**Kick-off: automated slide staining system**

Pathology laboratories want to run immunostaining and in-situ hybridisation without a technician at the bench. We will develop a floor-standing automated slide staining system for them and build 400 a year.

**Work**
- Hold 30 glass slides to ISO 8037 (75 × 25 × 1 mm), in three batches of ten that start and come out independently.
- Heat every slide under its own control, from 20 to 100 °C within 5 minutes.
- Cover the tissue with no more than 150 µL of reagent.
- Carry 36 of our 7 mL reagent containers: 24.6 × 28.8 mm, 72 mm high over the neck, 12 mm opening.
- Bring one reagent to ten slides within 2 minutes.
- Carry six bulk fluids, at least 4.5 L of four and 1.5 L of two. Any of them can go to any slide.
- Keep hazardous waste apart from ordinary waste.
- Read the label on every slide.

**People**
- Slides and reagents are loaded from the front, standing, 750 to 1,100 mm above the floor.
- No fluid container weighs more than 7 kg full.
- Opening the cover over the work area removes power from the motors. The cover stays open by itself.
- Slides can be taken out during a power failure.

**Place**
- Stands against a wall, with its right side within reach.
- At most 900 mm wide, 900 mm deep and 1,500 mm high with everything closed. It rolls through a 900 mm clear doorway.
- At most 270 kg without fluids.
- 230 V single phase, at most 1,200 W, through a standard IEC 60320 lead. Ethernet to the laboratory's host.
- Indoors, with splashes of buffer, alcohol and cleaning agents.

Processes and suppliers are open.

The designer's answer:

**What thirty hot slides demand**

1. **Loads.** The fluids are light. The forces come from pressing ten slides onto heaters and from moving the pipette quickly. Heat sets the power: 30 × 15 W = 450 W.

**Where everything stands**

2. **Fluids below, slides at hand height, electrics behind.** A row of seven large bottles takes 630 mm, so beside the roughly 700 mm work area it would break the 900 mm width. Bottles 257 mm high above a 1,350 mm machine would pass the 1,500 mm height. The deck is at 720 mm and slides load at about 890 mm.

3. **One 16 mm aluminium deck carries everything that must line up.** The folded steel chassis below then need not be accurate. The thickness gives the M6 upright screws 15 mm of thread. The base pan is 6 mm steel on four 100 kg castors. With every bottle full, about 277 kg on three castors is 92 kg each.

**A film instead of a puddle**

4. **A sliding cover tile on each slide.** An open layer 1 mm deep over 21 × 54 mm takes 1.1 mL and dries out when hot. Behind its raised mouth the tile leaves a 0.1 mm chamber: 1,080 mm² × 0.1 mm = 108 µL. Each assembly tilts 5° so that fluid runs to the tiles' tails. A rack drive slides ten tiles 30 mm to open the chambers for washing.

5. **A heater pad per slide.** One plate for ten slides cannot give separate temperatures. Pad and slide need about 17 J/K × 80 K = 1.4 kJ, or 91 s at 15 W before the tile and losses. The pads are PTFE-coated aluminium on a glass-filled PPS bed, which keeps heat out of the frame.

6. **Cams press the tray down, springs lift it.** Solenoids would need current throughout a run. The cams finish at dead centre, where the load has no lever. Two springs give 2 × 2.2 N/mm × 24 mm = 106 N and forty clamp fingers 40 × 1.9 N = 76 N. Even at the full 6 mm throw that would be 1.1 N m, plus about 0.7 N m of rim friction, against 2 N m rated. A hand wheel, or a key through the fascia, turns the shaft without power.

7. **Tile drive.** The tiles rub on two faces: 2 × 0.25 × 76 N = 38 N. The geared motor gives 0.8 N m / 9 mm = 89 N at standstill, and I rate it at half, 44 N. That leaves only 6 N in hand.

**Two ways of bringing fluid**

8. **One fine pipette and three bulk robots.** A single gantry would have to interrupt reagent work for every wash. Each batch instead has a nozzle on a chain-driven head, running on three bevelled rollers. It covers all ten slides and a wash cup. The motor gives 0.17 N m / 5.5 mm = 31 N, rated at 15 N.

9. **One rear beam with a cantilever arm.** A second beam in front would cross the opening where hands go in. With 10 N of head 335 mm out, the slotted arm bends about 0.02 mm. The overhang of about 8.3 N m, over rails 88 mm apart, loads each ball-guide block by about 95 N, plus half the arm's weight at the front one, which is light for a 15 mm guide. Accelerating at 10 m/s² also twists each block by about 4 N m, to be checked against its moment rating.

10. **Belts for both horizontal axes.** At 500 mm/s a 10 mm lead screw would turn at 3,000 rpm, where a stepper is weak. A 20-tooth, 2 mm pulley turns at 750 rpm.

| Axis | Holding torque / radius | Rated | Use |
|---|---|---|---|
| X | 0.65 N m / 6.4 mm = 102 N | 50 N | 10 m/s² on 5 kg allowed |
| Y | 0.44 N m / 6.4 mm = 69 N | 34 N | about 1 kg head |
| Z | 0.17 N m / 9 mm = 19 N | 9 N | 0.7 N probe and 3.2 N plunger drag |

A sprung plunger holds the probe up without power: 8 N × 0.2 × two faces = 3.2 N.

**Six fluids in, two wastes out**

11. **Four syringe pumps, each reaching all six fluids.** Three feed the bulk robots and one feeds the probe. Six supplies and an outlet use seven of the eight valve ports. Six manifolds split the supplies.

12. **Bottles that dock from the front.** One large waste tank would pass 7 kg. Seven 5 L and two 2 L bottles push onto self-sealing couplings. One large bottle takes hazardous waste and two take ordinary waste, each stream with its own trap and pump. The tray under the lower shelf is 345 mm long and 31 mm high and holds about 5.7 L, a full large bottle with some to spare; at 290 mm and 18 mm it would hold about 2.5 L, half a bottle. The large bottles are 257 mm high to make room for it: at 270 mm, one cap could not be unscrewed under the upper shelf.

**Power, cables and cover**

13. **Two 500 W supplies.** One feeds the heaters, 450 of its 500 W. The other feeds drives, pumps and computer. The lid switch opens the relay that feeds every motor driver, syringe pump and waste pump. The waste pumps draw 2 × 30 W / 24 V = 2.5 A, a quarter of what the drivers' 10 A fuse carries, so they have a 5 A slow fuse of their own behind the relay. Its contacts are rated at 16 A, and the whole main board draws 12 A. No axis has a brake, so the arm can be pushed aside by hand.

14. **Routes.** Looms pass the rear wall through 50 mm grommets, and hoses pass the deck through 44 mm openings. The leads of arm and head and the probe hose hang in loops that follow the two horizontal axes; the cable chains for them still have to be chosen.

**How the pieces are made at 400 machines a year**

- Laser-cut and folded: chassis in coated steel, cabinet interior in stainless, uprights in aluminium. Clinch nuts give the 3 mm sheet its threads.
- Extruded and sawn: beam, arm, bulk rails, tray rails, top plates, heater pads. Their sections are constant.
- Moulded: cover tiles and clamps (12,000 of each a year), slide trays, heater beds, racks, robot covers and trims. These need draft and even walls.
- Cast, then milled on both faces: staining bases.
- Thermoformed: side panels and drip trays. Rotomoulded: bottles.
- Milled: carriage, yokes, carriers, head plate, rail housings.
- Bought: motors, ball guides, belts, syringe pumps, waste pumps, supplies, couplings, hinges, sensors, foil heaters, label imager.

**Order of building and service**

1. Base pan, castors, right frame, cabinet interior with pumps and manifolds, then left frame.
2. Waste pumps and traps, then the rear housing with its electrics.
3. Deck and uprights.
4. Three staining assemblies, built on the bench and screwed from under the deck.
5. Reagent platform, beam, then the finished arm.
6. Rear cover, top cover, fascia, bottles, doors and side panels.
7. Loaded trays and racks, and last the lid.

For service, each side comes off with three screws, and two collets free the probe.

**Check against the brief**

| Target | Verdict |
|---|---|
| 30 slides, three batches | To be tested: three trays of ten, but opening a port's flap will pause the batches that are running |
| 100 °C in 5 min | To be tested; 91 s before tile and losses |
| 150 µL | To be tested: the chamber takes 108 µL, which leaves 42 µL for the raised mouth |
| 36 containers | Met: four racks of nine |
| Ten slides in 2 min | To be tested. At full speed the longest moves take 2 × 570/500 + 4 × 130/250 = 4.4 s a slide, leaving 76 s for pumping and washing |
| Bulk fluids | Met: four 5 L for 4.5 L, two 2 L for 1.5 L, all to every pump |
| Separate waste | Met: a three-way valve for each batch, then a trap, a pump and one or two bottles for each stream |
| Slide labels | Missed: the bulk rail hides about 10 of the label end's 20 mm from above. Before release the imager must get a view clear of the rail, which is to be tested |
| Loading height | Met: slides about 890 mm, rack floor 822 mm, between 750 and 1,100 mm |
| Container under 7 kg | Met: about 6 kg |
| Cover cuts motor power | Partly met: all axes, syringe pumps and waste pumps lose power, the fans do not; run-on to be tested. The fans, behind their screwed cover, must go on cooling the supplies, which still feed the heaters; the buyer has yet to be asked to exempt them |
| Cover stays open | Met: at 70° the lid's weight gives about 6 N m, against 11 N m of springs and 6 N m of friction |
| Slides out without power | To be tested: hand wheel or key raises the tray, but tiles left open must first be pushed back against their geared motor |
| Size | Met: 790 wide, 818 deep over hinges and rear pegs, about 1,350 high; 900, 900 and 1,500 allowed |
| Doorway | Met: 790 mm through 900 mm |
| Against a wall, right side in reach | Met with angled mains and network plugs: the mains switch is on the right, and two pegs keep the rear 35 mm off the wall |
| Mass | Met: 238 kg of at most 270 kg |
| 230 V, 1,200 W | Met: computer and boards draw (1 + 12 + 3 × 6.5) A × 24 V = 780 W, which stays within 1,200 W at any supply efficiency above 65% |
| IEC lead, Ethernet | Met: C14 inlet and RJ45 socket at the rear |
| Splashes | To be tested: alcohol can craze the acrylic covers and polycarbonate tiles |

The model does not yet have the changes named in the table above and the list below: it still has the hidden labels, and it lacks the port flaps and the sensors.

Trade-offs I accept, except where a change is named, which must come before release:
- The probe stops 6 mm above a container's floor, leaving about 0.7 mL.
- The tray ports have no flaps, so fingers can enter with the lid shut. These and the rack port need unlocked flaps with switches that open the lid's relay; how long a running batch may pause has to be tested.
- Sensors for trays, racks and bottle levels still need places. Those of the waste bottles must stop the run before one overflows: supplies hold 24 L, waste bottles 15 L.

design.py (build123d, millimetres) builds the pieces and their assembly, and ends with product, the parts list, where each made piece names the folder of its shop programs. Part 1 of 4:

FILE: design.py
"""Floor-standing automated slide stainer: gantry pipette, three staining assemblies with bulk robots, four syringe pumps.

x runs from the front to the rear, y from the right side to the left, z up from the floor.
"""
import math
from functools import cache

from build123d import *


X, Y, Z = Vector(1, 0, 0), Vector(0, 1, 0), Vector(0, 0, 1)
ADD, CUT, KEEP = Mode.ADD, Mode.SUBTRACT, Mode.INTERSECT
CLEAR = {2.5: 2.9, 3: 3.4, 4: 4.5, 5: 5.5, 6: 6.6, 8: 9}  # clearance holes, ISO 273
SHANK = {4: 5.4, 5: 6.4}  # holes for self-clinching nuts

# ---------------------------------------------------------------- covers (the right side is drawn, the left is its mirror)
SIDE_Y, PANEL_Y, RETURN_Y = -395, -387, -345  # face of the trims, face of the side panel, inner edge of the trims
TRIM_WALL, PANEL_T, COVER_T, SEAM = 3, 5, 4, 1
REAR_X, SKIRT_Z = 775, 50
FRONT_R, FRONT_X, FRONT_Z = 3400, 2, 480  # the convex front, and its fullest point
TOP_R, TOP_X, TOP_Z = 10400, -30, 1352
CREASE = ((86, 45), (75, 520), (150, 1350))  # where the trims begin to turn toward the front
PANEL_EDGE = ((281, 0), (183, 400), (151, 870))  # rear edge of the front trims
BAND_EDGE = ((488, 991), (790, 1282))  # lower edge of the band
WINDOW = ((153, 936), (489, 1032), (746, 1266), (470, 1275), (195, 1265), (172, 1119))  # corners, and points on the arcs between them
WINDOW_RADII, BEVEL, PANE_LAP = (28, 9, 22), 11, 6
WAIST_SEAM, BAND_SEAM_X, RAIL_SEAM, TIP_SEAM_Z = ((-20, 689), (87, 696), (200, 716)), 183, ((208, 1250), (228, 1360)), 1249
TRIM_BOSSES = {"lower": [(125, 100), (215, 100), (120, 380), (115, 640)], "upper": [(115, 760), (120, 930), (152, 1190), (190, 1312)],
               "rail": [(270, 1312), (490, 1308), (720, 1296)], "band": [(230, 909), (380, 952), (520, 1024)]}
BAND_PIN = (450, 985)  # locates the band in the panel, and is its gate
PANEL_SCREWS, DISH_D, DISH_DEPTH = [(211, 693), (745, 1181), (745, 180)], 27, 4.9
SWITCH_AT, SWITCH_RECESS, SWITCH_CUTOUT = (222, 758), (46, 52), (22, 30)
PEGS, PEG_D, PEG_LENGTH = [(-340, 715), (340, 715)], 18, 35
COVER_Y = 344  # half the width of lid, top cover and fascia
LID = Pos(536, 0, 1328) * Rot(0, 2, 0)  # on the hinge axis, falling with the top
LID_T, LID_TOP, LID_LOW_Z, LID_OPEN = 5, 8, 985, 70
LID_HINGES, TROUGH_Z = (-290, 290), 1315
LID_SCREWS = [(-36, y + s) for y in LID_HINGES for s in (-18, 18)]
HINGE_SCREWS = [(552, y + s) for y in LID_HINGES for s in (-12, 12)]
TOP_SCREWS = [(-250, 1290), (250, 1290)]
DOOR_T, DOOR_Z, DOOR_AXIS, DOOR_OPEN = 5, (56, 698), (0, 326), 110
CATCH_SCREWS, ARM_FOOT_HOLES = [(58, -14), (58, 14)], (10, 25)
DOOR_HINGES = {"upper": 632, "lower": 82}  # the level between arm and leaf
LID_SWITCH_Y, BUTTON_Z, TRAY_PORT_Z = -300, 745, 888
LID_SWITCH_SCREWS = [(64.5, LID_SWITCH_Y + s) for s in (-11, 11)]
FASCIA_TOP, FASCIA_POSTS, FASCIA_SCREWS = 981.5, [(58, -332), (58, 332)], [(58, -200), (58, 200)]

# ---------------------------------------------------------------- chassis
PAN_T, FRAME_T, SHEET_T = 6, 3, 2
FRAME_Y, FRAME_X, WALL_X, BACK_X = 377, 70, 678, 769
INSIDE_Y = FRAME_Y - FRAME_T
PAN_Z, WALL_Z, SHELF_Z, UPPER_Z, DECK_Z, DECK_T, HOUSING_Z = 80, 122, 135, 442, 720, 16, 1300  # the lower shelf's lip clears the cabinet tray by 1
PAN_TOP, FRAME_Z, REAR_FACE = PAN_Z + PAN_T, DECK_Z - DECK_T, BACK_X + FRAME_T
BULKHEAD_X, DIVIDER_Y, PUMP_X, GUARD_X = 370, -108, 130, 86
CASTORS = [(x, y) for x in (150, 670) for y in (-340, 340)]
PAN_SCREWS, FOOT_SCREWS = [(110, 105), (380, 105), (640, 105)], [(725, 105)]
SHELF_SCREWS, BULKHEAD_SCREWS = [(110, 152), (310, 152)], [(BULKHEAD_X + 17, z) for z in (190, 678)]
UPPER_SCREWS, PUMP_PANEL_SCREWS, GUARD_SCREWS = [(110, 425), (310, 425)], [(148, 470), (148, 676)], [(104, 470), (104, 550)]
DIVIDER_SCREWS = [(-125, 480), (-125, 670)]
WALL_SCREWS = [(y, z) for y in (-340, 340) for z in (160, 665)]
DECK_SCREWS = [(x, y) for x in (110, 380, 660) for y in (-358, 358)]
REAR_SCREWS = [(y, z) for y in (-362, 362) for z in (200, 560, 850, 1135)]
BRACKET_SCREWS = [(y + 28, z) for y in LID_HINGES for z in (1255, 1282)]
SWITCH_BOX_SCREWS = [(207, -345), (237, -345)]
DECK_WAYS = [(640, y) for y in (-200, -61, 107, 260)]  # hoses and drains go down here

# ---------------------------------------------------------------- staining assembly: u is x, v runs along the slides to the left, w is up from its base
TILT, STAINER_Z, STAINER_YS = 5, 730, (275, 107, -61)
STAINERS = [Pos(0, y, STAINER_Z) * Rot(-TILT, 0, 0) for y in STAINER_YS]
SLIDE_PITCH = 33
SLIDES = [135 + SLIDE_PITCH * k for k in range(10)]
MIDDLE = sum(SLIDES) / len(SLIDES)
SLIDE_V, SLIDE_W, MOUTH_V = -68, 161, -48  # label end and underside of a slide, mouth of its tile
BASE_H, BASE_SCREWS = 20, [(u, v) for u in (67, 500) for v in (-50, 28)]
STAINER_SCREWS = [(u, y + v * math.cos(math.radians(TILT))) for y in STAINER_YS for u, v in BASE_SCREWS]  # plumb, from under the deck
POSTS, POST_D, POST_SCREW_W = [(84, 54), (483, 54)], 12, 10
STANDS, STAND_T, STAND_VS, BED_W = (104, 453), 10, (-60, 24), 95
CAM_V, CAM_W, CAM_D, THROW, CAM_SCREWS = -10, 70, 40, 6, (4, 16)
DROP = 2 * THROW  # stroke of the tray lock
LIFT, CLAMP_GAP = 1.5, 0.6  # the pads lift each slide and tile off the tray, across that gap and 0.9 into the fingers of its clamp
PAD_TOP, PAD_H, PAD_V = SLIDE_W - DROP + LIFT, 10.5, -23
CARRIERS, CARRIER_T, PLATE_W, PLATE_T = (94, 465), 8, 176, 3
PLATE_HINGE, PLATE_OPEN, PLATE_END = (22, 186), 110, CARRIERS[0] + 0.2
YOKE_SCREWS, RAIL_ENDS = [(69, 70), (69, 160)], [(-76.3, 152), (20.3, 152)]
FASTENERS = [(u + CARRIER_T / 2, -12) for u in CARRIERS]
CLAMP_SCREW_V, TRAY_SILL, TRAY_CATCH = 12, 153.5, 0.8  # the tray's two teeth drop that far behind the front carrier's sill
MODULE, TEETH = 1, 18  # the pinion of the tile slides and of the probe
PITCH_R = MODULE * TEETH / 2
TILE_SHAFT, TILE_STROKE, SLIDER_T = (26, 129), 30, 14
BAR_W, BAR_SCREWS, TIE_ROD = SLIDE_W + LIFT + 3.8, [(109, 43), (458, 43)], (43, 151)
CAM_SHAFT, WHEEL_U, TILE_SHAFT_U = (52, 475.5), 80, (92, 444.5)
CAMS, PINION_U = (CARRIERS[0] + CARRIER_T - 20, CARRIERS[1]), 107
LOCK_PLATE_U, LOCK_PLATE_VS = 487, (-34, 14)
TRACK_V, TRACK_W, TRACK_U = -72.5, 180, (90, 549)  # bulk robot's rail
TRACK_POSTS, SPROCKET_U, WASH_U = (96.5, 543.5), 567, 508
BRACKET_V, TRACK_SCREWS = -84, [(u, 182.5) for u in (120, 320, 480)]
ROBOT_AT, ROBOT_ENDS, ROBOT_W = (WASH_U, 354, 347), (132, WASH_U), 200  # where each nozzle stands, the ends of its travel, the head's underside
ROLLERS = [(-22, TRACK_V - 0.15), (-2.7, TRACK_V + 0.15), (16.6, TRACK_V - 0.15)]
COVER_SCREW = (-19, -52)
LOCK_SENSOR, TILE_SENSOR, ROBOT_SENSOR = (CAM_V - 23.5, CAM_W), TIE_ROD, (522, ROBOT_W + 3)  # they see the cam's lobe, the tie rod's end and the head

# ---------------------------------------------------------------- gantry
BEAM_X, BEAM_Y, BEAM_Z, BEAM_TOP = 586, 362, 1096, 1136
X_RAILS, X_RAIL_HOLES = (BEAM_X - 44, BEAM_X + 44), [-320 + 160 * k for k in range(5)]
UPRIGHT_SCREWS = [(BEAM_X + s, y) for s in (-18, 18) for y in (-335, 335)]
END_SCREWS = [(BEAM_X - 24, BEAM_Z + 4), (BEAM_X + 24, BEAM_Z + 4)]
X_PULLEY, X_IDLER, X_RANGE = (BEAM_X, -290), (BEAM_X, 335), (-9, 561)
ARM_Y, ARM_X, ARM_Z, ARM_TOP = 274, (92, 522), 1109, 1152
CARRIAGE_TOP, BOX_TOP = ARM_TOP + 8, 1226
ARM_SCREWS, BOX_SCREWS = [(460, 244), (460, 304), (512, 241), (512, 304)], [(490, 1156), (610, 1156)]
X_CLAMP_SCREWS = [(BEAM_X - 7, ARM_Y + 14), (BEAM_X - 7, ARM_Y + 26)]
Y_RAIL_Y, Y_RAIL_HOLES, Y_BLOCK_X = 298, [125 + 100 * k for k in range(4)], 429
Y_PULLEY, Y_IDLER, Y_RANGE = (499, 272), (104, 272), (-6, 304)
CAP_SCREWS = [(246, 1149), (286, 1149)]
BELT_R, BELT_T = 5.7, 1.4  # 2 mm pitch on 20 teeth: 40 mm a turn
PROBE, PROBE_TIP, RACK_Z, RACK_D, Z_RANGE = (434, 250), 962, (1058, 1258), 12, (-8, 130)
Z_PINION = (PROBE[0] - PITCH_R - 5, 1090)
HEAD_Z, GUIDE_Z, GUIDE_X, GUIDE_Y = 1120, 1066, (404, 449), (239, 270)
IMAGER_X, BOX_X, BOX_WAY = GUIDE_X[0] - SHEET_T, (473, 647), (ARM_Y + 34, 1190)
GUIDE_SCREWS, IMAGER_PLATE_SCREWS, IMAGER_SCREWS = [(412, 245), (443, 262)], [(254, 1112), (264, 1112)], [(270, 1020), (290, 1020)]
X_BELT_SCREWS, Y_BELT_SCREWS = [(ARM_Y + s, BEAM_Z + 21) for s in (16, 24)], [(x, ARM_TOP - 15) for x in (439.5, 446.5)]
IDLER_SLOT, Z_DETENT = (11, 5.5), (PROBE[1], 1102)
X_SENSOR, Y_SENSOR, Z_SENSOR, BUFFER = (BEAM_X - 11, ARM_Y + 34), (445, HEAD_Z + 4), (PROBE[1], GUIDE_Z + 8), (BEAM_X, ARM_TOP + 4)
Z_MOTOR_SCREWS = [(Z_PINION[0] - 11.5, Z_PINION[1] + s) for s in (-11.5, 11.5)]

# ---------------------------------------------------------------- reagents, bottles and pumps
PLATFORM_Z, PLATFORM_POSTS = 818, [(x, y) for x in (100, 465) for y in (-299, -188)]
RACK_YS, VIAL_XS = [-188 - 37 * k for k in range(4)], [140 + 28 * k for k in range(9)]
RACK_CATCHES = [(VIAL_XS[0] - 19, y) for y in RACK_YS]  # a rack drops in behind this screw's head
RACK_FLOOR, RACK_H = PLATFORM_Z + 4, 48
MIXING_VIALS, WASH_WELLS, WASH_SCREWS = [(402, -196 - 19 * k) for k in range(6)], [(434, -225), (434, -262)], [(434, -192), (434, -295)]
BOTTLE_W, BOTTLE_WALL, NECK_D, NECK_H, NECK_PITCH, NECK_LEAN = 88, 3, 44, 20, 4, 30
BOTTLES = {"large": (270, 257, [(90 * k, SHELF_Z) for k in range(-3, 4)]), "small": (175, 190, [(-270, UPPER_Z), (-175, UPPER_Z)])}  # depth, height, places; 5 and 2 litres
BOTTLE_FRONT, PORT_BELOW_TOP, PORT_D, MANIFOLD_PORTS = 92, 25, 14, (-18, -6, 6, 18)
PUMP_YS, PUMP_Z, PUMP_STROKE, VALVE_DROP, SYRINGE_X = (255, 155, 55, -45), 690, 60, 35, -17
PUMP_SCREWS = [(y + s, PUMP_Z - h) for y in PUMP_YS for s, h in ((-26, 12), (26, 223))]
HOSE_WAYS = [(y + 45, PUMP_Z - VALVE_DROP) for y in PUMP_YS]
MANIFOLDS = [(-60 + 75 * k, 470) for k in range(6)]
WASTE_PUMPS, TRAPS, VALVE_BLOCK = [(575, -170), (575, 170)], [(443, -170), (443, 170)], (-240, 470)

# ---------------------------------------------------------------- electrics in the rear housing
MOUNT_X, BULKHEAD_BACK, PUMP_FACE = WALL_X + FRAME_T, BULKHEAD_X + FRAME_T, PUMP_X + FRAME_T
DRIP_TRAYS = {"cabinet": (345, 620, 31, 3), "stainer": (336, 146, 9, 2)}  # length, width, height, wall
SUPPLIES, COMPUTER = [(-240, 290), (-80, 290)], (170, 290)
BOARD_T, STANDOFF = 1.6, 10
BOARD_SIZE, BOARD_HOLES = (150, 100), [(u, v) for u in (-70, 0, 70) for v in (-45, 45)]
BOARDS = {"stainer": [(y, 860) for y in STAINER_YS], "gantry": [(190, 1000)], "main": [(0, 540)]}
PLUGS = {"stainer": {"power": (-57, -38), "heaters": (-30, -36), "thermistors": (22, -36), "button": (50, -36), "bus": (-54, 36), "lock": (14, 36), "tiles": (36, 36), "robot": (58, 36)},
         "gantry": {"X encoder": (-50, -36), "Y encoder": (-30, -36), "probe": (22, -36), "bus": (-54, 36), "X": (14, 36), "Y": (36, 36), "Z": (58, 36)},
         "main": {"power": (-57, -38), "lid": (-40, -36), "valves": (-20, -36), "waste 1": (11, -36), "waste 2": (21, -36), "traps": (34, -36), "fan 1": (48, -36), "fan 2": (58, -36),
                  "bus": (-54, 36), "pumps": (-34, 36), "stainer 3": (-14, 36), "stainer 2": (14, 36), "stainer 1": (34, 36), "gantry": (54, 36)}}
WALL_WAYS = [*((y, 775) for y in STAINER_YS), (300, 1060), (-200, 775), (0, 640), (-200, 640)]
EARTHS = {"housing": (-318, 190), "cover": (-335, 175), "switch box": (222, -358), "deck": (600, -250), "pan": (715, -270)}
FANS, INLET, NETWORK = [(-200, 1100), (-200, 520)], (-290, 130), (-220, 130)


# ================================================================ sketches and features
def sin(degrees):
    return math.sin(math.radians(degrees))


def cos(degrees):
    return math.cos(math.radians(degrees))


def tan(degrees):
    return math.tan(math.radians(degrees))


def outline(*corners):
    """A sketch through corners (u, v) or (u, v, radius)."""
    runs = []
    for before, here, after in zip([corners[-1], *corners], corners, [*corners[1:], corners[0]]):
        p = Vector(*here[:2])
        if len(here) < 3 or not here[2]:
            runs.append((p, None, p))
            continue
        a, b = (Vector(*before[:2]) - p).normalized(), (Vector(*after[:2]) - p).normalized()
        half = a.get_angle(b) / 2
        runs.append((p + a * (here[2] / tan(half)), p + (a + b).normalized() * (here[2] / sin(half) - here[2]), p + b * (here[2] / tan(half))))
    edges = []
    for run, following in zip(runs, [*runs[1:], runs[0]]):
        edges += [] if run[1] is None else [Edge.make_three_point_arc(*run)]
        edges += [Edge.make_line(run[2], following[0])] if (run[2] - following[0]).length > 1e-6 else []
    return Face(Wire(edges))


def rect(u0, u1, v0, v1, radius=0):
    return outline((u0, v0, radius), (u1, v0, radius), (u1, v1, radius), (u0, v1, radius))


def oblong(u, v, length, width, radius=0):
    return rect(u - length / 2, u + length / 2, v - width / 2, v + width / 2, radius)


def disc(u, v, d):
    return Face(Wire.make_circle(d / 2, Plane((u, v, 0))))


def bowed(*points):
    """A sketch of arcs: corner, point on the arc (None for a straight side), corner, ..."""
    ends = [*points[::2], points[0]]
    return Face(Wire([Edge.make_line(a, b) if m is None else Edge.make_three_point_arc(a, m, b) for a, m, b in zip(ends, points[1::2], ends[1:])]))


def strip(line, t, radius=None):
    """The section of folded sheet: one face runs along the line, the metal lies t to its left. A third number is that bend's inside radius."""
    points, near, far = [Vector(*p[:2]) for p in line], [], []
    ways = [(b - a).normalized() for a, b in zip(points, points[1:])]
    for k, p in enumerate(points):
        a, b = ways[max(k - 1, 0)], ways[min(k, len(ways) - 1)]
        q = p + Z.cross(a + b) * (t / (1 + a.dot(b)))
        r = 0 if k in (0, len(ways)) else line[k][2] if len(line[k]) > 2 else radius or abs(t)
        outside = a.cross(b).Z * t > 0
        near.append((p.X, p.Y, r and r + abs(t) * outside))
        far.append((q.X, q.Y, r and r + abs(t) * (not outside)))
    return outline(*near, *far[::-1])


def across(axis, at):
    """The sketch plane across an axis: (y, z) across x, (x, z) across y, (x, y) across z."""
    return {"x": Plane.YZ.offset(at), "y": Plane.XZ.offset(-at), "z": Plane.XY.offset(at)}[axis]


def pad(axis, sketches, start, end, mode=ADD):
    """Extrudes sketches along an axis, from start to end."""
    sketches = sketches if isinstance(sketches, list) else [sketches]
    extrude([across(axis, start) * s for s in sketches], amount=abs(end - start), dir={"x": X, "y": Y, "z": Z}[axis] * math.copysign(1, end - start), mode=mode)


def ruled(axis, levels):
    """A solid with straight flanks through (place along the axis, sketch)."""
    return Solid.make_loft([(across(axis, at) * sketch).outer_wire() for at, sketch in levels], ruled=True)


def block(x0, x1, y0, y1, z0, z1, mode=ADD):
    pad("z", rect(x0, x1, y0, y1), z0, z1, mode)


def bores(axis, spots, d, start, end, mode=CUT):
    """Round holes along an axis, or pins if they are added."""
    pad(axis, [disc(*s, d) for s in spots], start, end, mode)


def spun(*profile, mode=ADD):
    """Revolves (radius, z) about z."""
    revolve(Plane.XZ * outline(*profile), Axis.Z, mode=mode)


def grid(us, vs):
    return [(u, v) for u in us for v in vs]


def square(u, v, pitch, other=None):
    return grid((u - pitch / 2, u + pitch / 2), (v - (other or pitch) / 2, v + (other or pitch) / 2))


def facing(way, spots, at):
    """Places on the plane across an axis, each with its z along the way: a screw's head looks that way."""
    axis = "xyz"[max(range(3), key=lambda k: abs(tuple(way)[k]))]
    return [Plane(across(axis, at).from_local_coords(Vector(*s)), x_dir=Y if axis == "x" else X, z_dir=way).location for s in spots]


# ================================================================ covers
def front_x(z, inset=0):
    return FRONT_X + FRONT_R - math.sqrt((FRONT_R - inset) ** 2 - (z - FRONT_Z) ** 2)


def top_z(x, inset=0):
    return TOP_Z - inset - (x - TOP_X) ** 2 / (2 * TOP_R)


def rounded_at(sketch, corners, radii):
    for corner, radius in zip(corners, radii):
        sketch = sketch.fillet_2d(radius, [min(sketch.vertices(), key=lambda v: math.dist((v.X, v.Y), corner))])
    return sketch


def wider(sketch, by):
    edges = (sketch.outer_wire().offset_2d(by, kind=Kind.INTERSECTION) if by else sketch.outer_wire()).edges()
    return Face(Wire([e if e.geom_type == GeomType.LINE else Edge.make_three_point_arc(e @ 0, e @ 0.5, e @ 1) for e in edges]))


def side_sketch(turned, front, top, rear=REAR_X + 15, bottom=30):
    """The side's outline; turned is 0 at the crease and 1 at the front edge."""
    low, middle, high = (x + (front_x(z) - x) * turned + front for x, z in CREASE)
    corner = (high, top_z(high, top))
    sketch = bowed((low, bottom), (middle, CREASE[1][1]), corner, (450, top_z(450, top)), (rear, top_z(rear, top)), None, (rear, bottom), None)
    return rounded_at(sketch, [corner], [max(10 - top, 3)])


def window_sketch(by=0):
    return wider(rounded_at(bowed(*WINDOW), WINDOW[::2], WINDOW_RADII), by)


def panel_sketch(by=0):
    """What the trims leave in view of the side panel."""
    low, middle, high = PANEL_EDGE
    sketch = bowed((low[0], low[1] - by), (middle[0] - by, middle[1]), (high[0] - by, high[1] + by), (BAND_EDGE[0][0] - by / 2, BAND_EDGE[0][1] + by * 0.87),
                   (BAND_EDGE[1][0] - by * 0.84 + 8, BAND_EDGE[1][1] + by * 0.54 + 12), None, (REAR_X + 30, -by), None)
    return rounded_at(sketch, [high], [36 + by])


@cache
def side_skin(wall):
    """The four trims as one body; with a wall, the room inside them."""
    levels = [(SIDE_Y, 0, 0, 5), (SIDE_Y + 2, 0.2, 0, 1.8), (SIDE_Y + 6, 0.5, 0, 0.8), (SIDE_Y + 16, 0.94, 0, 0.6), (SIDE_Y + 21, 1, 0.6, 0.5)]
    levels = [(y + wall * (1 - 0.08 * k), turned, front + wall * k / 4, top + wall * min(k + 1, 3) / 3) for k, (y, turned, front, top) in enumerate(levels)] + [(RETURN_Y, 1, wall, wall)]
    with BuildPart() as skin:
        add(ruled("y", [(y, side_sketch(*sizes)) for y, *sizes in levels]))
        lip = [(PANEL_Y, 0), (PANEL_Y - 1, 0.1), (SIDE_Y - 1, BEVEL)] if not wall else [(PANEL_Y, 4), (SIDE_Y - 1, BEVEL + 4.5)]
        add(ruled("y", [(y, window_sketch(by)) for y, by in lip]), mode=CUT)
        edge = [(PANEL_Y, 0), (SIDE_Y + 2, 0.5), (SIDE_Y - 1, 3)] if not wall else [(PANEL_Y, wall), (SIDE_Y - 1, wall + 1)]
        add(ruled("y", [(y, panel_sketch(by)) for y, by in edge]), mode=CUT)
    return skin.part


def trim_sketch(which):
    """Each trim's share of the side, between the seams."""
    s, (low, high), waist = SEAM / 2, RAIL_SEAM, WAIST_SEAM
    if which == "lower":
        return bowed(*[(x, z - s) for x, z in waist], None, (300, 400), None, (300, SKIRT_Z - 5), None, (-20, SKIRT_Z - 5), None)
    if which == "upper":
        corners = [(BAND_SEAM_X - s, 850), (BAND_SEAM_X - s, 1000), (low[0] - s, low[1]), (high[0] - s, high[1]), (-20, high[1])]
        return bowed(*[(x, z + s) for x, z in waist], None, *[p for c in corners for p in (c, None)])
    if which == "rail":
        return outline((low[0] + s, TIP_SEAM_Z + s), (REAR_X, TIP_SEAM_Z + s), (REAR_X, high[1]), (high[0] + s, high[1]))
    return outline((BAND_SEAM_X + s, 860), (REAR_X, 860), (REAR_X, TIP_SEAM_Z - s), (600, TIP_SEAM_Z - s), (BAND_SEAM_X + s, 1000))


def trim_body(which, wall, side):
    """A trim filled in to its parting; with a wall, the room behind it, less the screw bosses and their ribs, which bear on the panel."""
    with BuildPart() as body:
        add(side_skin(wall))
        pad("y", trim_sketch(which), SIDE_Y - 5, PANEL_Y if which == "band" else RETURN_Y + 5, KEEP)
        for x, z in TRIM_BOSSES[which] if wall else ():
            add(ruled("y", [(SIDE_Y + 1, disc(x, z, 6.6)), (PANEL_Y, disc(x, z, 6.2))]), mode=CUT)
            add(ruled("y", [(SIDE_Y + 1, oblong(x, z, 12, 1.8)), (PANEL_Y, oblong(x, z, 11.6, 1.5))]), mode=CUT)
        if wall and which == "band":
            add(ruled("y", [(SIDE_Y + 1, disc(*BAND_PIN, 4.2)), (PANEL_Y, disc(*BAND_PIN, 4))]), mode=CUT)
        if wall:
            bores("y", TRIM_BOSSES[which], 2.3, SIDE_Y + 2, PANEL_Y, ADD)
        if side > 0:
            mirror(about=Plane.XZ, mode=Mode.REPLACE)
    return body.part


def trim_spigots(which, side):
    """The bosses run on through the panel, for two diameters of thread"""
    face, back = -side * PANEL_Y, -side * (PANEL_Y + PANEL_T - 0.1)
    with BuildPart() as spigots:
        add([ruled("y", [(face, disc(*spot, 6.2)), (back, disc(*spot, 5.9))]) for spot in TRIM_BOSSES[which]])
        bores("y", TRIM_BOSSES[which], 2.3, face, back)
        if which == "band":
            add(ruled("y", [(face, disc(*BAND_PIN, 4)), (back, disc(*BAND_PIN, 3.8))]))
    return spigots.part


def make_trim(which, side):
    with BuildPart() as trim:
        add(trim_body(which, 0, side))
        add(trim_body(which, TRIM_WALL, side), mode=CUT)
        add(trim_spigots(which, side))
    return trim.part


def dishes(side, wall):
    """The sunk seats of the panel's screws and of the mains switch, on its face or on its back."""
    y, (w, h) = PANEL_Y + wall, SWITCH_RECESS
    more = 2 * wall * tan(20)
    sunk = [ruled("y", [(y + deep, disc(*s, DISH_D + more - 2 * deep / tan(40))) for deep in (0, DISH_DEPTH)]) for s in PANEL_SCREWS]
    if side < 0:
        sunk.append(ruled("y", [(y + deep, wider(oblong(*SWITCH_AT, w, h, 8), more / 2 - deep / tan(35))) for deep in (0, 3)]))
    return [dish.fillet(2.6 if wall else 4, dish.faces().sort_by(Axis.Y)[-1].edges()) for dish in sunk]


def make_side_panel(side):
    with BuildPart() as panel:
        pad("y", side_sketch(0, 6, 9, REAR_X, SKIRT_Z), PANEL_Y, PANEL_Y + PANEL_T)
        add(dishes(side, PANEL_T))
        add(dishes(side, 0), mode=CUT)
        pad("y", [window_sketch(PANE_LAP + 1)] + [oblong(*SWITCH_AT, 30, 38, 3.1)] * (side < 0), PANEL_Y, -FRAME_Y, CUT)
        bores("y", PANEL_SCREWS, CLEAR[5], PANEL_Y, -FRAME_Y)
        bores("y", sum(TRIM_BOSSES.values(), []), 7.5, PANEL_Y, -FRAME_Y)
        bores("y", [BAND_PIN], 5.5, PANEL_Y, -FRAME_Y)
        if side > 0:
            mirror(about=Plane.XZ, mode=Mode.REPLACE)
    return panel.part


def make_window():
    with BuildPart() as pane:
        pad("y", window_sketch(PANE_LAP), 0, PANEL_T)
    return pane.part


def make_rear_peg():
    with BuildPart() as peg:
        spun((0, 0), (PEG_D / 2 - 0.5, 0), (PEG_D / 2, 0.5), (PEG_D / 2, PEG_LENGTH - 1.5), (PEG_D / 2 - 1.5, PEG_LENGTH), (0, PEG_LENGTH))
        bores("z", [(0, 0)], 6, 0, 16)
    return peg.part


def make_top_cover():
    """A trough for the lid's hinges, the falling top, and a skirt over the rear cover."""
    line = [(520, TROUGH_Z), (567, TROUGH_Z), (582, top_z(582, 1)), (REAR_X + 1, top_z(REAR_X, 1), 10), (REAR_X + 1, 1278)]
    with BuildPart() as cover:
        pad("y", strip(line, -COVER_T), -COVER_Y, COVER_Y)
        bores("z", HINGE_SCREWS, CLEAR[5], TROUGH_Z - COVER_T, TROUGH_Z)
        bores("x", TOP_SCREWS, CLEAR[4], BACK_X, REAR_X + 2)
    return cover.part


def in_lid(x, z):
    point = (LID.inverse() * Pos(x, 0, z)).position
    return point.X, point.Z


def front_line(z0, z1, inset, radius):
    """The convex front between two heights as a line for strip: its ends and the corner of their tangents."""
    z = (z0 + z1) / 2
    return [(front_x(z0, inset), z0), (front_x(z, inset - (z1 - z0) ** 2 / (8 * FRONT_R)), z, radius), (front_x(z1, inset), z1)]


def make_lid():
    low, bow, high = front_line(LID_LOW_Z, 1350, 3, 2400)
    with BuildPart() as lid:
        pad("y", strip([in_lid(*low), (*in_lid(*bow[:2]), bow[2]), (in_lid(*high)[0], LID_TOP, 12), (-22, LID_TOP)], -LID_T), -COVER_Y, COVER_Y)
        bores("z", LID_SCREWS, CLEAR[4], 0, LID_TOP)
    return lid.part


def lid_rail_section():
    return outline((-62, LID_TOP), (-21.5, LID_TOP), (-21.5, LID_TOP - LID_T), (-10, LID_TOP - LID_T, 1), (-10, LID_TOP + 6, 3), (-62, LID_TOP + 6, 3))


def make_lid_rail():
    with BuildPart() as rail:
        pad("y", lid_rail_section(), -COVER_Y, COVER_Y)
        bores("z", LID_SCREWS, 4, LID_TOP, LID_TOP + 6)
    return rail.part


def lid_handle_section():
    """Takes the lid's lower edge; the lip in front is the grip."""
    return outline((0, 0), (0, 12), (-2.5, 12, 1), (-2.5, 0), (-9, 0, 1), (-9, -2.5, 1), (LID_T + 2.6, -2.5, 1), (LID_T + 2.6, 12, 1), (LID_T + 0.1, 12), (LID_T + 0.1, 0))


def make_lid_handle():
    with BuildPart() as handle:
        pad("y", lid_handle_section(), -COVER_Y, COVER_Y)
    return handle.part


def lid_handle_place():
    low, bow, _ = front_line(LID_LOW_Z, 1350, 3, 0)
    return Pos(low[0], 0, low[1]) * Rot(0, math.degrees(math.atan2(bow[0] - low[0], bow[1] - low[1])), 0)


def make_lid_hinge(moving):
    """Counterbalance hinge, about its axis: the leaf under the lid, whose tail stops on the trough's floor, or the foot with its two spring barrels."""
    foot = TROUGH_Z - LID.position.Z
    with BuildPart() as hinge:
        if moving:
            block(-44, -8, -26, 26, -1, LID_TOP - LID_T)
            block(-10, 0, -12, 12, -1, LID_TOP - LID_T)
            bores("y", [(0, 0)], 14, -12, 12, ADD)
            bores("y", [(0, 0)], 6, -22, 22, ADD)
            tail = LID_OPEN + LID.orientation.Y - math.degrees(math.asin(-foot / 16))
            pad("y", outline((0, 0), (16 * cos(tail), 16 * sin(tail)), (14 * cos(tail + 16), 14 * sin(tail + 16)), (0, 6)), -5, 5)
            bores("z", [(-36, -18), (-36, 18)], CLEAR[4], -1, LID_TOP)
        else:
            block(-7, 24, -22, 22, foot, foot + 4)
            for y in (-22, 12.1):
                pad("y", outline((-7, foot), (7, foot), (7, 7, 6.9), (-7, 7, 6.9)), y, y + 9.9)
            for s in (-1, 1):
                bores("y", [(0, 0)], 12, s * 22, s * 27, ADD)
                bores("y", [(0, 0)], 20, s * 27, s * 52, ADD)
            bores("y", [(0, 0)], 6.1, -22.2, 22.2)
            block(-2, 16, -5.5, 5.5, foot, foot + 4, CUT)
            bores("z", [(16, -12), (16, 12)], CLEAR[5], foot, foot + 4)
    return hinge.part


def make_hinge_bracket():
    """An arm from the rear housing under the trough"""
    top, y = TROUGH_Z - COVER_T, LID_HINGES[0]
    with BuildPart() as bracket:
        pad("x", strip([(y - 22, top), (y + 46, top), (y + 46, 1285)], -FRAME_T), 528, WALL_X - 8)
        pad("y", outline((528, 1290), (528, 1280), (640, 1240), (WALL_X - 6, 1240), (WALL_X - 6, 1297), (528, 1297)), y + 43, y + 46)
        pad("z", strip([(WALL_X - 8, y + 46), (WALL_X, y + 46), (WALL_X, y + 16)], -FRAME_T), 1240, 1297)
        bores("z", HINGE_SCREWS[:2], SHANK[5], top - FRAME_T, top)
        bores("x", BRACKET_SCREWS[:2], CLEAR[5], WALL_X - FRAME_T, WALL_X)
    return bracket.part


def make_fascia():
    """Three tray ports, with a lamp button and a hole for the release key under each, and the port of the reagent racks"""
    low, bow, high = front_line(FRAME_Z - COVER_T, FASCIA_TOP, 4, 2000)
    with BuildPart() as fascia:
        pad("y", strip([(FRAME_X - 2, low[1]), (*low, 4), bow, (*high, 4), (FRAME_X, FASCIA_TOP)], -COVER_T), -COVER_Y, COVER_Y)
        ports = [oblong(y - 8, TRAY_PORT_Z, 128, 52, 6) for y in STAINER_YS] + [rect(RACK_YS[-1] - 21, RACK_YS[0] + 21, RACK_FLOOR - 4, 905, 6)]
        ports += [oblong(p.Y, p.Z, 8, 8, 3.5) for stainer in STAINERS for p in [(stainer * Pos(0, CAM_V, CAM_W)).position]]
        for port in ports:
            centre = port.center()
            extrude(fascia_plane(centre.X, centre.Y) * (Pos(-centre) * port), amount=12, both=True, mode=CUT)
        for y in STAINER_YS:
            extrude(fascia_plane(y, BUTTON_Z) * disc(0, 0, 16.2), amount=12, both=True, mode=CUT)
        bores("z", FASCIA_SCREWS + CATCH_SCREWS, CLEAR[4], low[1], FRAME_Z)
        pad("z", [oblong(x + 4, y, 20, 12, 5) for x, y in STAINER_SCREWS if x < FRAME_X], low[1], FRAME_Z, CUT)
        bores("z", LID_SWITCH_SCREWS, CLEAR[3], FASCIA_TOP - COVER_T, FASCIA_TOP)
        bores("z", FASCIA_POSTS, CLEAR[5], FASCIA_TOP - COVER_T, FASCIA_TOP)
        bores("z", FASCIA_POSTS, CLEAR[5], low[1], FRAME_Z)
    return fascia.part


def tangent_plane(line, y, z):
    """The plane of the straight end of a front line that is nearer to z, at that height; its z looks out."""
    end, bow = line[0] if z < line[1][1] else line[2], line[1]
    slope = (bow[0] - end[0]) / (bow[1] - end[1])
    return Plane((end[0] + slope * (z - end[1]), y, z), x_dir=-Y, z_dir=(-1, 0, slope))


def fascia_plane(y, z):
    return tangent_plane(front_line(FRAME_Z - COVER_T, FASCIA_TOP, 4, 0), y, z)


def door_plane(y, z):
    return tangent_plane(front_line(*DOOR_Z, 3, 0), y, z)


def door_screws(side, which):
    return [door_plane(side * DOOR_AXIS[1] + s, DOOR_HINGES[which] + 9).offset(-DOOR_T) for s in (-9, 9)]


def make_door(side):
    """Follows the front, with a notch for each hinge arm and a finger hole"""
    with BuildPart() as door:
        pad("y", strip(front_line(*DOOR_Z, 3, 2400), -DOOR_T), side * 2, side * (COVER_Y - 2))
        for which, z in DOOR_HINGES.items():
            extrude(door_plane(side * 335, z - 8) * oblong(0, 0, 38, 19, 2), amount=12, both=True, mode=CUT)
            extrude([p * disc(0, 0, CLEAR[4]) for p in door_screws(side, which)], amount=12, both=True, mode=CUT)
        extrude(door_plane(side * 45, 645) * oblong(0, 0, 26, 44, 12), amount=12, both=True, mode=CUT)
    return door.part


def leaf_screws(which):
    """Where the door's screws enter a leaf, about its pin."""
    return [Plane(p.origin - Vector(*DOOR_AXIS, DOOR_HINGES[which]), p.x_dir, p.z_dir).offset(DOOR_T) for p in door_screws(1, which)]


def make_door_hinge(which, moving):
    """Lift-off door hinge about its pin, level with the top of its arm: the leaf with its pivot, or the arm. The upper leaf has the stop pin."""
    with BuildPart() as hinge:
        if moving:
            pad("z", rect(-11 if which == "upper" else -4, 40, -16, 16, 4), 0.1, 18)
            extrude(leaf_screws(which)[0] * oblong(0, 0, 80, 60), amount=-50, mode=CUT)
            bores("z", [(0, 0)], 5, -12, 1, ADD)
            if which == "upper":
                bores("z", [(-8, 0)], 4, -6, 1, ADD)
            extrude([p * disc(0, 0, 4) for p in leaf_screws(which)], amount=9, mode=CUT)
        else:
            pad("z", outline((-5.5, -5.5, 5.4), (FRAME_X, -5.5), (FRAME_X, 5.5), (-5.5, 5.5, 5.4)), -12, 0)
            block(FRAME_X - 8, FRAME_X, -5.5, 5.5, -12, 32)
            bores("z", [(0, 0)], 5.1, -12, 0)
            bores("x", [(0, h) for h in ARM_FOOT_HOLES], CLEAR[4], FRAME_X - 8, FRAME_X)
    return hinge.part


def make_post(d, length, thread):
    """A pillar, tapped at both ends."""
    with BuildPart() as post:
        bores("z", [(0, 0)], d, 0, length, ADD)
        bores("z", [(0, 0)], thread, 0, 15)
        bores("z", [(0, 0)], thread, length - 15, length)
    return post.part


# ================================================================ chassis
def pan_screws():
    return [(x + s, y) for x, y in WASTE_PUMPS for s in (-60, 60)] + [(x, y + s) for x, y in TRAPS for s in (-30, 30)]


def make_base_pan():
    with BuildPart() as pan:
        pad("x", strip([(-INSIDE_Y, 115), (-INSIDE_Y, PAN_Z), (INSIDE_Y, PAN_Z), (INSIDE_Y, 115)], PAN_T), FRAME_X + 7, BACK_X - 7)
        bores("y", PAN_SCREWS + FOOT_SCREWS, 5, -FRAME_Y, FRAME_Y)
        bores("z", CASTORS, 12.5, PAN_Z, PAN_TOP)
        bores("z", [EARTHS["pan"]], 4, PAN_Z, PAN_TOP)
        bores("z", pan_screws(), CLEAR[5], PAN_Z, PAN_TOP)
    return pan.part


def hinge_arm_screws(side):
    return [(side * DOOR_AXIS[1], z + h) for z in DOOR_HINGES.values() for h in ARM_FOOT_HOLES]


def make_side_frame(side):
    y, bend = -FRAME_Y, 2 * FRAME_T
    screws = PAN_SCREWS + SHELF_SCREWS + BULKHEAD_SCREWS + (UPPER_SCREWS if side < 0 else PUMP_PANEL_SCREWS + GUARD_SCREWS)
    with BuildPart() as frame:
        pad("z", strip([(FRAME_X, y + 62), (FRAME_X, y), (WALL_X - 60, y)], FRAME_T), PAN_Z, FRAME_Z - bend - 2)
        pad("z", strip([(FRAME_X + 60, y), (WALL_X, y), (WALL_X, y + 50)], FRAME_T), WALL_Z, FRAME_Z - bend - 2)
        pad("x", strip([(y, PAN_Z), (y, FRAME_Z), (y + 32, FRAME_Z)], -FRAME_T), FRAME_X + bend + 2, WALL_X - bend - 2)
        pad("y", outline((190, 660, 10), (640, 660, 10), (640, 140, 10), (410, 140, 10), (410, 455, 10), (190, 455, 10)), y, y + FRAME_T, CUT)
        pad("y", [rect(98, 132, 585, 655, 6), rect(98, 150, 170, 260, 6)], y, y + FRAME_T, CUT)
        bores("y", screws, CLEAR[5], y, y + FRAME_T)
        bores("y", PANEL_SCREWS[:1], SHANK[5], y, y + FRAME_T)
        bores("z", DECK_SCREWS, SHANK[5], FRAME_Z - FRAME_T, FRAME_Z)
        bores("x", WALL_SCREWS, SHANK[5], WALL_X - FRAME_T, WALL_X)
        bores("x", hinge_arm_screws(-1), SHANK[4], FRAME_X, FRAME_X + FRAME_T)
        if side > 0:
            mirror(about=Plane.XZ, mode=Mode.REPLACE)
    return frame.part


def board_screws():
    return [(y + u, z + v) for places in BOARDS.values() for y, z in places for u, v in BOARD_HOLES]


def unit_screws(y, z):
    return [(y - 45, z - 80), (y + 45, z + 80)]


def make_rear_housing():
    y, bend = FRAME_Y, 2 * FRAME_T
    with BuildPart() as housing:
        pad("z", strip([(BACK_X, y - 26), (BACK_X, y), (WALL_X, y), (WALL_X, -y), (BACK_X, -y), (BACK_X, 26 - y)], FRAME_T), WALL_Z, HOUSING_Z - bend - 2)
        pad("y", strip([(WALL_X, 1200), (WALL_X, HOUSING_Z), (BACK_X - 4, HOUSING_Z)], -FRAME_T), -y + bend + 2, y - bend - 2)
        for wall in (-y, y - FRAME_T):
            block(WALL_X + 12, BACK_X - 12, wall, wall + FRAME_T, PAN_Z + 6, WALL_Z)
        pad("y", [oblong(722, 250 + 18 * k, 50, 8, 3.9) for k in range(10)], -y, -INSIDE_Y, CUT)
        bores("y", FOOT_SCREWS, CLEAR[5], -y, y)
        bores("y", PANEL_SCREWS[1:], SHANK[5], -y, y)
        bores("x", REAR_SCREWS, SHANK[4], BACK_X - FRAME_T, BACK_X)
        bores("x", WALL_SCREWS, CLEAR[5], WALL_X, MOUNT_X)
        bores("x", BRACKET_SCREWS, SHANK[5], WALL_X, MOUNT_X)
        bores("x", board_screws(), 4.2, WALL_X, MOUNT_X)
        bores("x", [s for unit in (*SUPPLIES, COMPUTER) for s in unit_screws(*unit)], CLEAR[4], WALL_X, MOUNT_X)
        bores("x", WALL_WAYS, 50, WALL_X, MOUNT_X)
        bores("x", [EARTHS["housing"]], 4, WALL_X, MOUNT_X)
    return housing.part


def fan_screws():
    return [s for fan in FANS for s in square(*fan, 105)[::3]]


def make_rear_cover():
    x = REAR_FACE
    with BuildPart() as cover:
        pad("x", rect(-381, 381, 60, HOUSING_Z, 3), BACK_X, x)
        pad("x", [oblong(y, z + 10 * k, 2 * round(math.sqrt(56 ** 2 - (10 * k) ** 2)), 6, 2.9) for y, z in FANS for k in range(-5, 6)], BACK_X, x, CUT)
        pad("x", [oblong(y, z + 12 * k, 110, 6, 2.9) for y, z in ((200, 1100), (170, 230)) for k in range(-4, 5)], BACK_X, x, CUT)
        pad("x", [oblong(*INLET, 47.4, 27.9, 1), oblong(*NETWORK, 15.2, 19.6, 0.5)], BACK_X, x, CUT)  # IEC 60320 C14 inlet, RJ45 coupler
        bores("x", REAR_SCREWS + fan_screws(), CLEAR[4], BACK_X, x)
        bores("x", PEGS, CLEAR[6], BACK_X, x)
        bores("x", TOP_SCREWS, SHANK[4], BACK_X, x)
        bores("x", [EARTHS["cover"]], 4, BACK_X, x)
    return cover.part


def make_lower_shelf():
    z = SHELF_Z - FRAME_T
    with BuildPart() as shelf:
        pad("x", strip([(-INSIDE_Y, z + 30), (-INSIDE_Y, z), (INSIDE_Y, z), (INSIDE_Y, z + 30)], FRAME_T), 87, BULKHEAD_X - 2)
        pad("y", strip([(78, z - 14), (78, SHELF_Z), (100, SHELF_Z)], -FRAME_T), -312, 312)
        bores("y", SHELF_SCREWS, SHANK[5], -FRAME_Y, FRAME_Y)
    return shelf.part


def make_upper_shelf():
    with BuildPart() as shelf:
        pad("x", strip([(-INSIDE_Y, UPPER_Z - 27), (-INSIDE_Y, UPPER_Z), (DIVIDER_Y - FRAME_T, UPPER_Z), (DIVIDER_Y - FRAME_T, UPPER_Z - 27)], -FRAME_T), 80, BULKHEAD_X - 7)
        bores("y", UPPER_SCREWS, SHANK[5], -FRAME_Y, FRAME_Y)
    return shelf.part


def make_divider():
    with BuildPart() as divider:
        pad("z", strip([(80, DIVIDER_Y), (BULKHEAD_X, DIVIDER_Y), (BULKHEAD_X, DIVIDER_Y - 28)], -FRAME_T), UPPER_Z + 4, FRAME_Z - 6)
        block(80, BULKHEAD_X - 10, DIVIDER_Y - FRAME_T, DIVIDER_Y, UPPER_Z - 27, UPPER_Z + 4)
        bores("y", UPPER_SCREWS + PUMP_PANEL_SCREWS + GUARD_SCREWS, CLEAR[5], DIVIDER_Y - FRAME_T, DIVIDER_Y)
        bores("x", DIVIDER_SCREWS, SHANK[5], BULKHEAD_X - FRAME_T, BULKHEAD_X)
    return divider.part


def ports(size):
    """Where the bottles of one size dock: y and z."""
    _, height, places = BOTTLES[size]
    return [(y, z + height - PORT_BELOW_TOP) for y, z in places]


def block_screws(y, z):
    return [(y - 26, z - 6), (y + 26, z - 6)]


def manifold_screws():
    return [s for unit in (*MANIFOLDS, VALVE_BLOCK) for s in block_screws(*unit)]


def make_bulkhead():
    x = BULKHEAD_X
    with BuildPart() as bulkhead:
        pad("z", strip([(x + 28, INSIDE_Y), (x, INSIDE_Y), (x, -INSIDE_Y), (x + 28, -INSIDE_Y)], FRAME_T), SHELF_Z - 2, FRAME_Z - 6)
        bores("y", BULKHEAD_SCREWS, SHANK[5], -FRAME_Y, FRAME_Y)
        bores("x", DIVIDER_SCREWS, CLEAR[5], x, x + FRAME_T)
        bores("x", ports("large") + ports("small"), 12.3, x, x + FRAME_T)
        bores("x", manifold_screws(), SHANK[4], x, x + FRAME_T)
        pad("x", rect(-95, 340, 550, 676, 10), x, x + FRAME_T, CUT)
    return bulkhead.part


def make_pump_panel():
    x = PUMP_X
    with BuildPart() as panel:
        pad("z", strip([(x + 30, INSIDE_Y), (x, INSIDE_Y), (x, DIVIDER_Y), (x + 30, DIVIDER_Y)], FRAME_T), UPPER_Z - 2, FRAME_Z - 6)
        pad("x", [rect(y - 20, y + 20, PUMP_Z - 226, PUMP_Z - 9, 4) for y in PUMP_YS], x, x + FRAME_T, CUT)
        bores("x", HOSE_WAYS, 22, x, x + FRAME_T)
        bores("x", PUMP_SCREWS, CLEAR[4], x, x + FRAME_T)
        bores("y", PUMP_PANEL_SCREWS, SHANK[5], -FRAME_Y, FRAME_Y)
    return panel.part


def make_pump_guard():
    with BuildPart() as guard:
        pad("z", strip([(GUARD_X + 30, INSIDE_Y), (GUARD_X, INSIDE_Y), (GUARD_X, DIVIDER_Y), (GUARD_X + 30, DIVIDER_Y)], FRAME_T), UPPER_Z - 2, 575)
        bores("y", GUARD_SCREWS, SHANK[5], -FRAME_Y, FRAME_Y)
    return guard.part


def make_deck():
    with BuildPart() as deck:
        pad("z", outline((45, -372, 5), (FRAME_X + 15, -372), (FRAME_X + 20, -FRAME_Y), (WALL_X - 1, -FRAME_Y), (WALL_X - 1, FRAME_Y), (FRAME_X + 20, FRAME_Y), (FRAME_X + 15, 372), (45, 372, 5)), FRAME_Z, DECK_Z)
        bores("z", DECK_SCREWS + FASCIA_POSTS + PLATFORM_POSTS + STAINER_SCREWS, CLEAR[5], FRAME_Z, DECK_Z)
        bores("z", UPRIGHT_SCREWS, 6, FRAME_Z, DECK_Z)
        bores("z", FASCIA_SCREWS + CATCH_SCREWS + SWITCH_BOX_SCREWS + [EARTHS["deck"]], 4, FRAME_Z, DECK_Z)
        pad("z", [oblong(*way, 44, 44, 8) for way in DECK_WAYS], FRAME_Z, DECK_Z, CUT)
    return deck.part


def make_switch_box():
    x, z = SWITCH_AT
    with BuildPart() as box:
        pad("x", strip([(-335, DECK_Z), (-FRAME_Y, DECK_Z), (-FRAME_Y, z + 32), (-335, z + 32)], -SHEET_T), x - 28, x + 28)
        pad("y", oblong(x, z, SWITCH_CUTOUT[0] + 0.2, SWITCH_CUTOUT[1] + 0.2), -FRAME_Y, -FRAME_Y + SHEET_T, CUT)
        bores("z", SWITCH_BOX_SCREWS, CLEAR[4], DECK_Z, DECK_Z + SHEET_T)
        bores("z", SWITCH_BOX_SCREWS, 8.5, z + 30, z + 32)  # for the driver
        bores("z", [EARTHS["switch box"]], 4, z + 30, z + 32)
    return box.part


def tray_body(kind, inside, beyond=0):
    """A shallow tray's outside, or the room in it, which may run on beyond its rim."""
    length, width, height, wall = DRIP_TRAYS[kind]
    levels = [(z, wall * inside + (height - z) * tan(12)) for z in (wall * inside, height + beyond)]
    body = ruled("z", [(z, oblong(0, 0, length - 2 * d, width - 2 * d, 14 - d)) for z, d in levels])
    return body.fillet(2 + wall * (not inside), body.faces().sort_by(Axis.Z)[0].edges())


def make_cabinet_tray():
    with BuildPart() as tray:
        add(tray_body("cabinet", False))
        add(tray_body("cabinet", True), mode=CUT)
    return tray.part


# ================================================================ staining assembly
def other_end(u):
    return 2 * MIDDLE - u


def base_body(extra=0):
    """The ribbed casting, with stock on both faces if extra is given."""
    with BuildPart() as body:
        levels = [(w, (w + 1.5) * tan(2.5)) for w in (-extra, BASE_H + extra)]
        bay = (other_end(118) - 108) / 3
        end = [(70, 68, 6), (70, 48, 6), (60, 38, 6), (60, -80, 8)]
        plan = outline(*end, *[(other_end(u), v, r) for u, v, r in end[::-1]])
        add(ruled("z", [(w, wider(plan, -d)) for w, d in levels]))
        windows = [rect(118 + bay * k, 108 + bay * (k + 1), v0, v1, 8) for k, (v0, v1) in grid(range(3), ((-68, -10), (0, 56)))]
        for window in windows + [rect(75, 101, -68, 42, 8), rect(other_end(101), other_end(83), -68, 42, 8)]:
            add(ruled("z", [(w, wider(window, d)) for w, d in levels]), mode=CUT)
    return body.part


def stand_screws():
    return grid([u + STAND_T / 2 for u in STANDS], STAND_VS)


def plumb(u, v):
    """The level plane through a point of the base's underside."""
    return Plane((u, v, 0), X, (0, -sin(TILT), cos(TILT)))


def make_stainer_base():
    with BuildPart() as base:
        add(base_body())
        bores("z", POSTS, POST_D + 0.02, 0, BASE_H)
        bores("y", [(u, POST_SCREW_W) for u, _ in POSTS], 5, POSTS[0][1], 70)
        extrude([plumb(*spot) * disc(0, 0, 5) for spot in BASE_SCREWS], amount=25, both=True, mode=CUT)
        bores("z", stand_screws() + [(LOCK_PLATE_U + 4, v) for v in LOCK_PLATE_VS], CLEAR[4], 0, BASE_H)
    return base.part


def make_wedge():
    """Tilts the assembly, so that fluid runs toward the tiles' tails."""
    def deck(v):
        return (DECK_Z - STAINER_Z) / cos(TILT) + v * tan(TILT)
    with BuildPart() as wedge:
        pad("x", outline((-62, deck(-62)), (38, deck(38)), (38, 0), (-62, 0)), -5, 5)
        extrude([plumb(0, v) * disc(0, 0, CLEAR[5]) for _, v in BASE_SCREWS[:2]], amount=25, both=True, mode=CUT)
    return wedge.part


def make_stand():
    with BuildPart() as stand:
        pad("x", outline((-72, BASE_H), (36, BASE_H), (36, BED_W, 3), (BRACKET_V, BED_W), (BRACKET_V, 40), (-72, 28)), 0, STAND_T)
        bores("x", [(CAM_V, CAM_W)], 10, 0, STAND_T)
        bores("z", [(STAND_T / 2, v) for v in STAND_VS], 4, BASE_H, BASE_H + 14)
        bores("z", [(STAND_T / 2, v) for v in STAND_VS], 4, BED_W - 12, BED_W)
        bores("y", [(STAND_T / 2, 50), (STAND_T / 2, 75)], 4, BRACKET_V, BRACKET_V + 12)
    return stand.part


def drain_spot():
    return other_end(140), 59


def make_bed_plate():
    with BuildPart() as plate:
        pad("z", rect(STANDS[0], other_end(STANDS[0]), -78, 36, 3), BED_W, BED_W + 5)
        bores("z", stand_screws() + [(u, PAD_V) for u in SLIDES], CLEAR[4], BED_W, BED_W + 5)
    return plate.part


def make_drip_tray():
    with BuildPart() as tray:
        add(tray_body("stainer", False))
        add(tray_body("stainer", True), mode=CUT)
        bores("z", [(u - MIDDLE, PAD_V) for u in SLIDES], CLEAR[4], 0, 2)
        bores("z", [(drain_spot()[0] - MIDDLE, drain_spot()[1])], 8.2, 0, 2)
    return tray.part

def make_heater_bed(hollow=True):
    """Carries the ten pads clear of the drip tray; a wicking post and a drain lie at the end of each slide. Fluid leaves by three notches on the low side,
    the leads by one in the end. The bosses squeeze the gasket by a fifth. The pads are bedded in sealant, which is not drawn"""
    low, top = BED_W + 7, PAD_TOP - PAD_H
    with BuildPart() as bed:
        add(ruled("z", [(w, rect(120.5 + d, other_end(120.5) - d, -55 + d, 14.5 - d, 10 - d)) for w, d in ((low, 0), (top, 0.8))]))
        add([ruled("z", [(top, disc(u, 9, 3)), (PAD_TOP + 0.5, disc(u, 9, 2.4))]) for u in SLIDES])
        if hollow:
            add(ruled("z", [(w, rect(123 + d, other_end(123) - d, -52.5 + d, 12 - d, 7.5 - d)) for w, d in ((low, 0), (top - 2.5, 0.8))]), mode=CUT)
            add([ruled("z", [(low + 1.2, disc(u, PAD_V, 8.6)), (top - 2.5, disc(u, PAD_V, 9.4))]) for u in SLIDES])
            add([ruled("z", [(low, disc(u, PAD_V, CLEAR[4] + 0.8)), (top, disc(u, PAD_V, CLEAR[4]))]) for u in SLIDES], mode=CUT)
            bores("z", [spot for u in SLIDES for spot in ((u + 7, -44), (u, 4.5))], 3.5, top - 2.5, top)
            pad("x", outline((-36, low), (-35, low + 14), (-23, low + 14), (-22, low)), other_end(125), other_end(119), CUT)
            pad("y", [outline((u - 7, low), (u - 6, low + 4), (u + 6, low + 4), (u + 7, low)) for u in (MIDDLE - 110, MIDDLE, MIDDLE + 110)], 10, 16, CUT)
    return bed.part


def make_bed_gasket():
    """Seals the ten screw holes in the drip tray."""
    with BuildPart() as gasket:
        pad("z", rect(SLIDES[0] - 7, SLIDES[-1] + 7, PAD_V - 7, PAD_V + 7, 3), BED_W + 7, BED_W + 8.5)
        bores("z", [(u, PAD_V) for u in SLIDES], 4.2, BED_W + 7, BED_W + 8.5)
    return gasket.part


def pad_section():
    return outline((-10.5, 0, 0.5), (-10.5, -2.5, 0.5), (-3.5, -2.5), (-3.5, -PAD_H, 0.5), (3.5, -PAD_H, 0.5), (3.5, -2.5), (10.5, -2.5, 0.5), (10.5, 0, 0.5))


def make_heater_pad():
    with BuildPart() as heater:
        pad("y", pad_section(), -25, 25)
        bores("z", [(0, 0)], 4, -PAD_H, -2.5)
    return heater.part


def make_heater_foil():
    """Etched foil with its thermistor, bonded under both wings of a pad."""
    with BuildPart() as foil:
        pad("z", outline((-10, -27), (10, -27), (10, 24), (4, 24), (4, -25.2), (-4, -25.2), (-4, 24), (-10, 24)), -2.9, -2.5)
    return foil.part


def make_yoke():
    """Slides on a guide post; its nose carries a pivot of the top plate."""
    v, (hinge_v, hinge_w) = POSTS[0][1], PLATE_HINGE
    nose = [(v - 12, PLATE_W, 3), (hinge_v + 6, hinge_w + 7, 4), (hinge_v - 7, hinge_w + 7, 6), (hinge_v - 7, hinge_w - 7, 4), (hinge_v + 2, PLATE_W - 5, 3), (v - 10, PLATE_W - 5, 3)]
    with BuildPart() as yoke:
        pad("x", outline((v - 10, 50, 2), (v + 20, 50, 8), (v + 20, PLATE_W, 4), *nose, (v - 10, 156, 2), (v + 10, 156, 5), (v + 10, 66, 5), (v - 10, 66, 2)), -10, 10)
        bores("z", [(0, v)], POST_D + 0.05, 50, PLATE_W)
        bores("x", YOKE_SCREWS, CLEAR[4], -10, 10)
        bores("x", [PLATE_HINGE], 5.1, -10, 10)
    return yoke.part


def make_carrier(front):
    """End of the clamp carriage: the cam presses on the sill of its window, a tile slider runs in the slot. The tray passes through the front one and stops at the rear one."""
    v, w = TILE_SHAFT
    sill = CAM_W + THROW - CAM_D / 2
    with BuildPart() as carrier:
        pad("x", outline((-82, PLATE_W, 3), (-82, 135, 5), (-48, 110, 8), (-48, sill - 12, 6), (40, sill - 12, 6), (50, 60, 6), (74, 60, 4), (74, PLATE_W, 3)), 0, CARRIER_T)
        pad("x", rect(CAM_V - 28, CAM_V + 28, sill, sill + 54, 6), 0, CARRIER_T, CUT)
        pad("x", rect(-14, 26 + TILE_STROKE, 139.45, 145.15, 2.1), 0, CARRIER_T, CUT)
        bores("x", [TILE_SHAFT], 7, 0, CARRIER_T)
        bores("y", [(CARRIER_T / 2, CAM_W)], CLEAR[4], -48, CAM_V)  # for the cam's set screw and its key
        bores("x", RAIL_ENDS, CLEAR[4], 0, CARRIER_T)
        bores("x", YOKE_SCREWS, 4, 0, CARRIER_T)
        bores("z", [(CARRIER_T / 2, FASTENERS[0][1])], 4, PLATE_W - 9, PLATE_W)
        if front:
            pad("x", outline((-77, 157, 2.1), (-68, 157), (-68, TRAY_SILL, 2.1), (16, TRAY_SILL, 2.1), (16, 157), (35, 157, 2.1), (35, 170, 2.1), (-77, 170, 2.1)), 0, CARRIER_T, CUT)
        else:
            bores("x", [(v - 10, w), (v + 10, w)], CLEAR[3], 0, CARRIER_T)
            bores("x", [TILE_SENSOR], 5, 0, CARRIER_T)
    return carrier.part


def tray_rail_section():
    return outline((-5, 146, 0.5), (5, 146, 0.5), (5, SLIDE_W + 0.5, 0.5), (-1, SLIDE_W + 0.5, 0.5), (-1, SLIDE_W - 2), (-5, SLIDE_W - 2, 0.5))


def make_tray_rail():
    half = MIDDLE - CARRIERS[0] - CARRIER_T
    with BuildPart() as rail:
        pad("x", tray_rail_section(), -half, half)
        for end in (-1, 1):
            bores("x", [(0, RAIL_ENDS[0][1])], 4, end * half, end * (half - 14))
    return rail.part
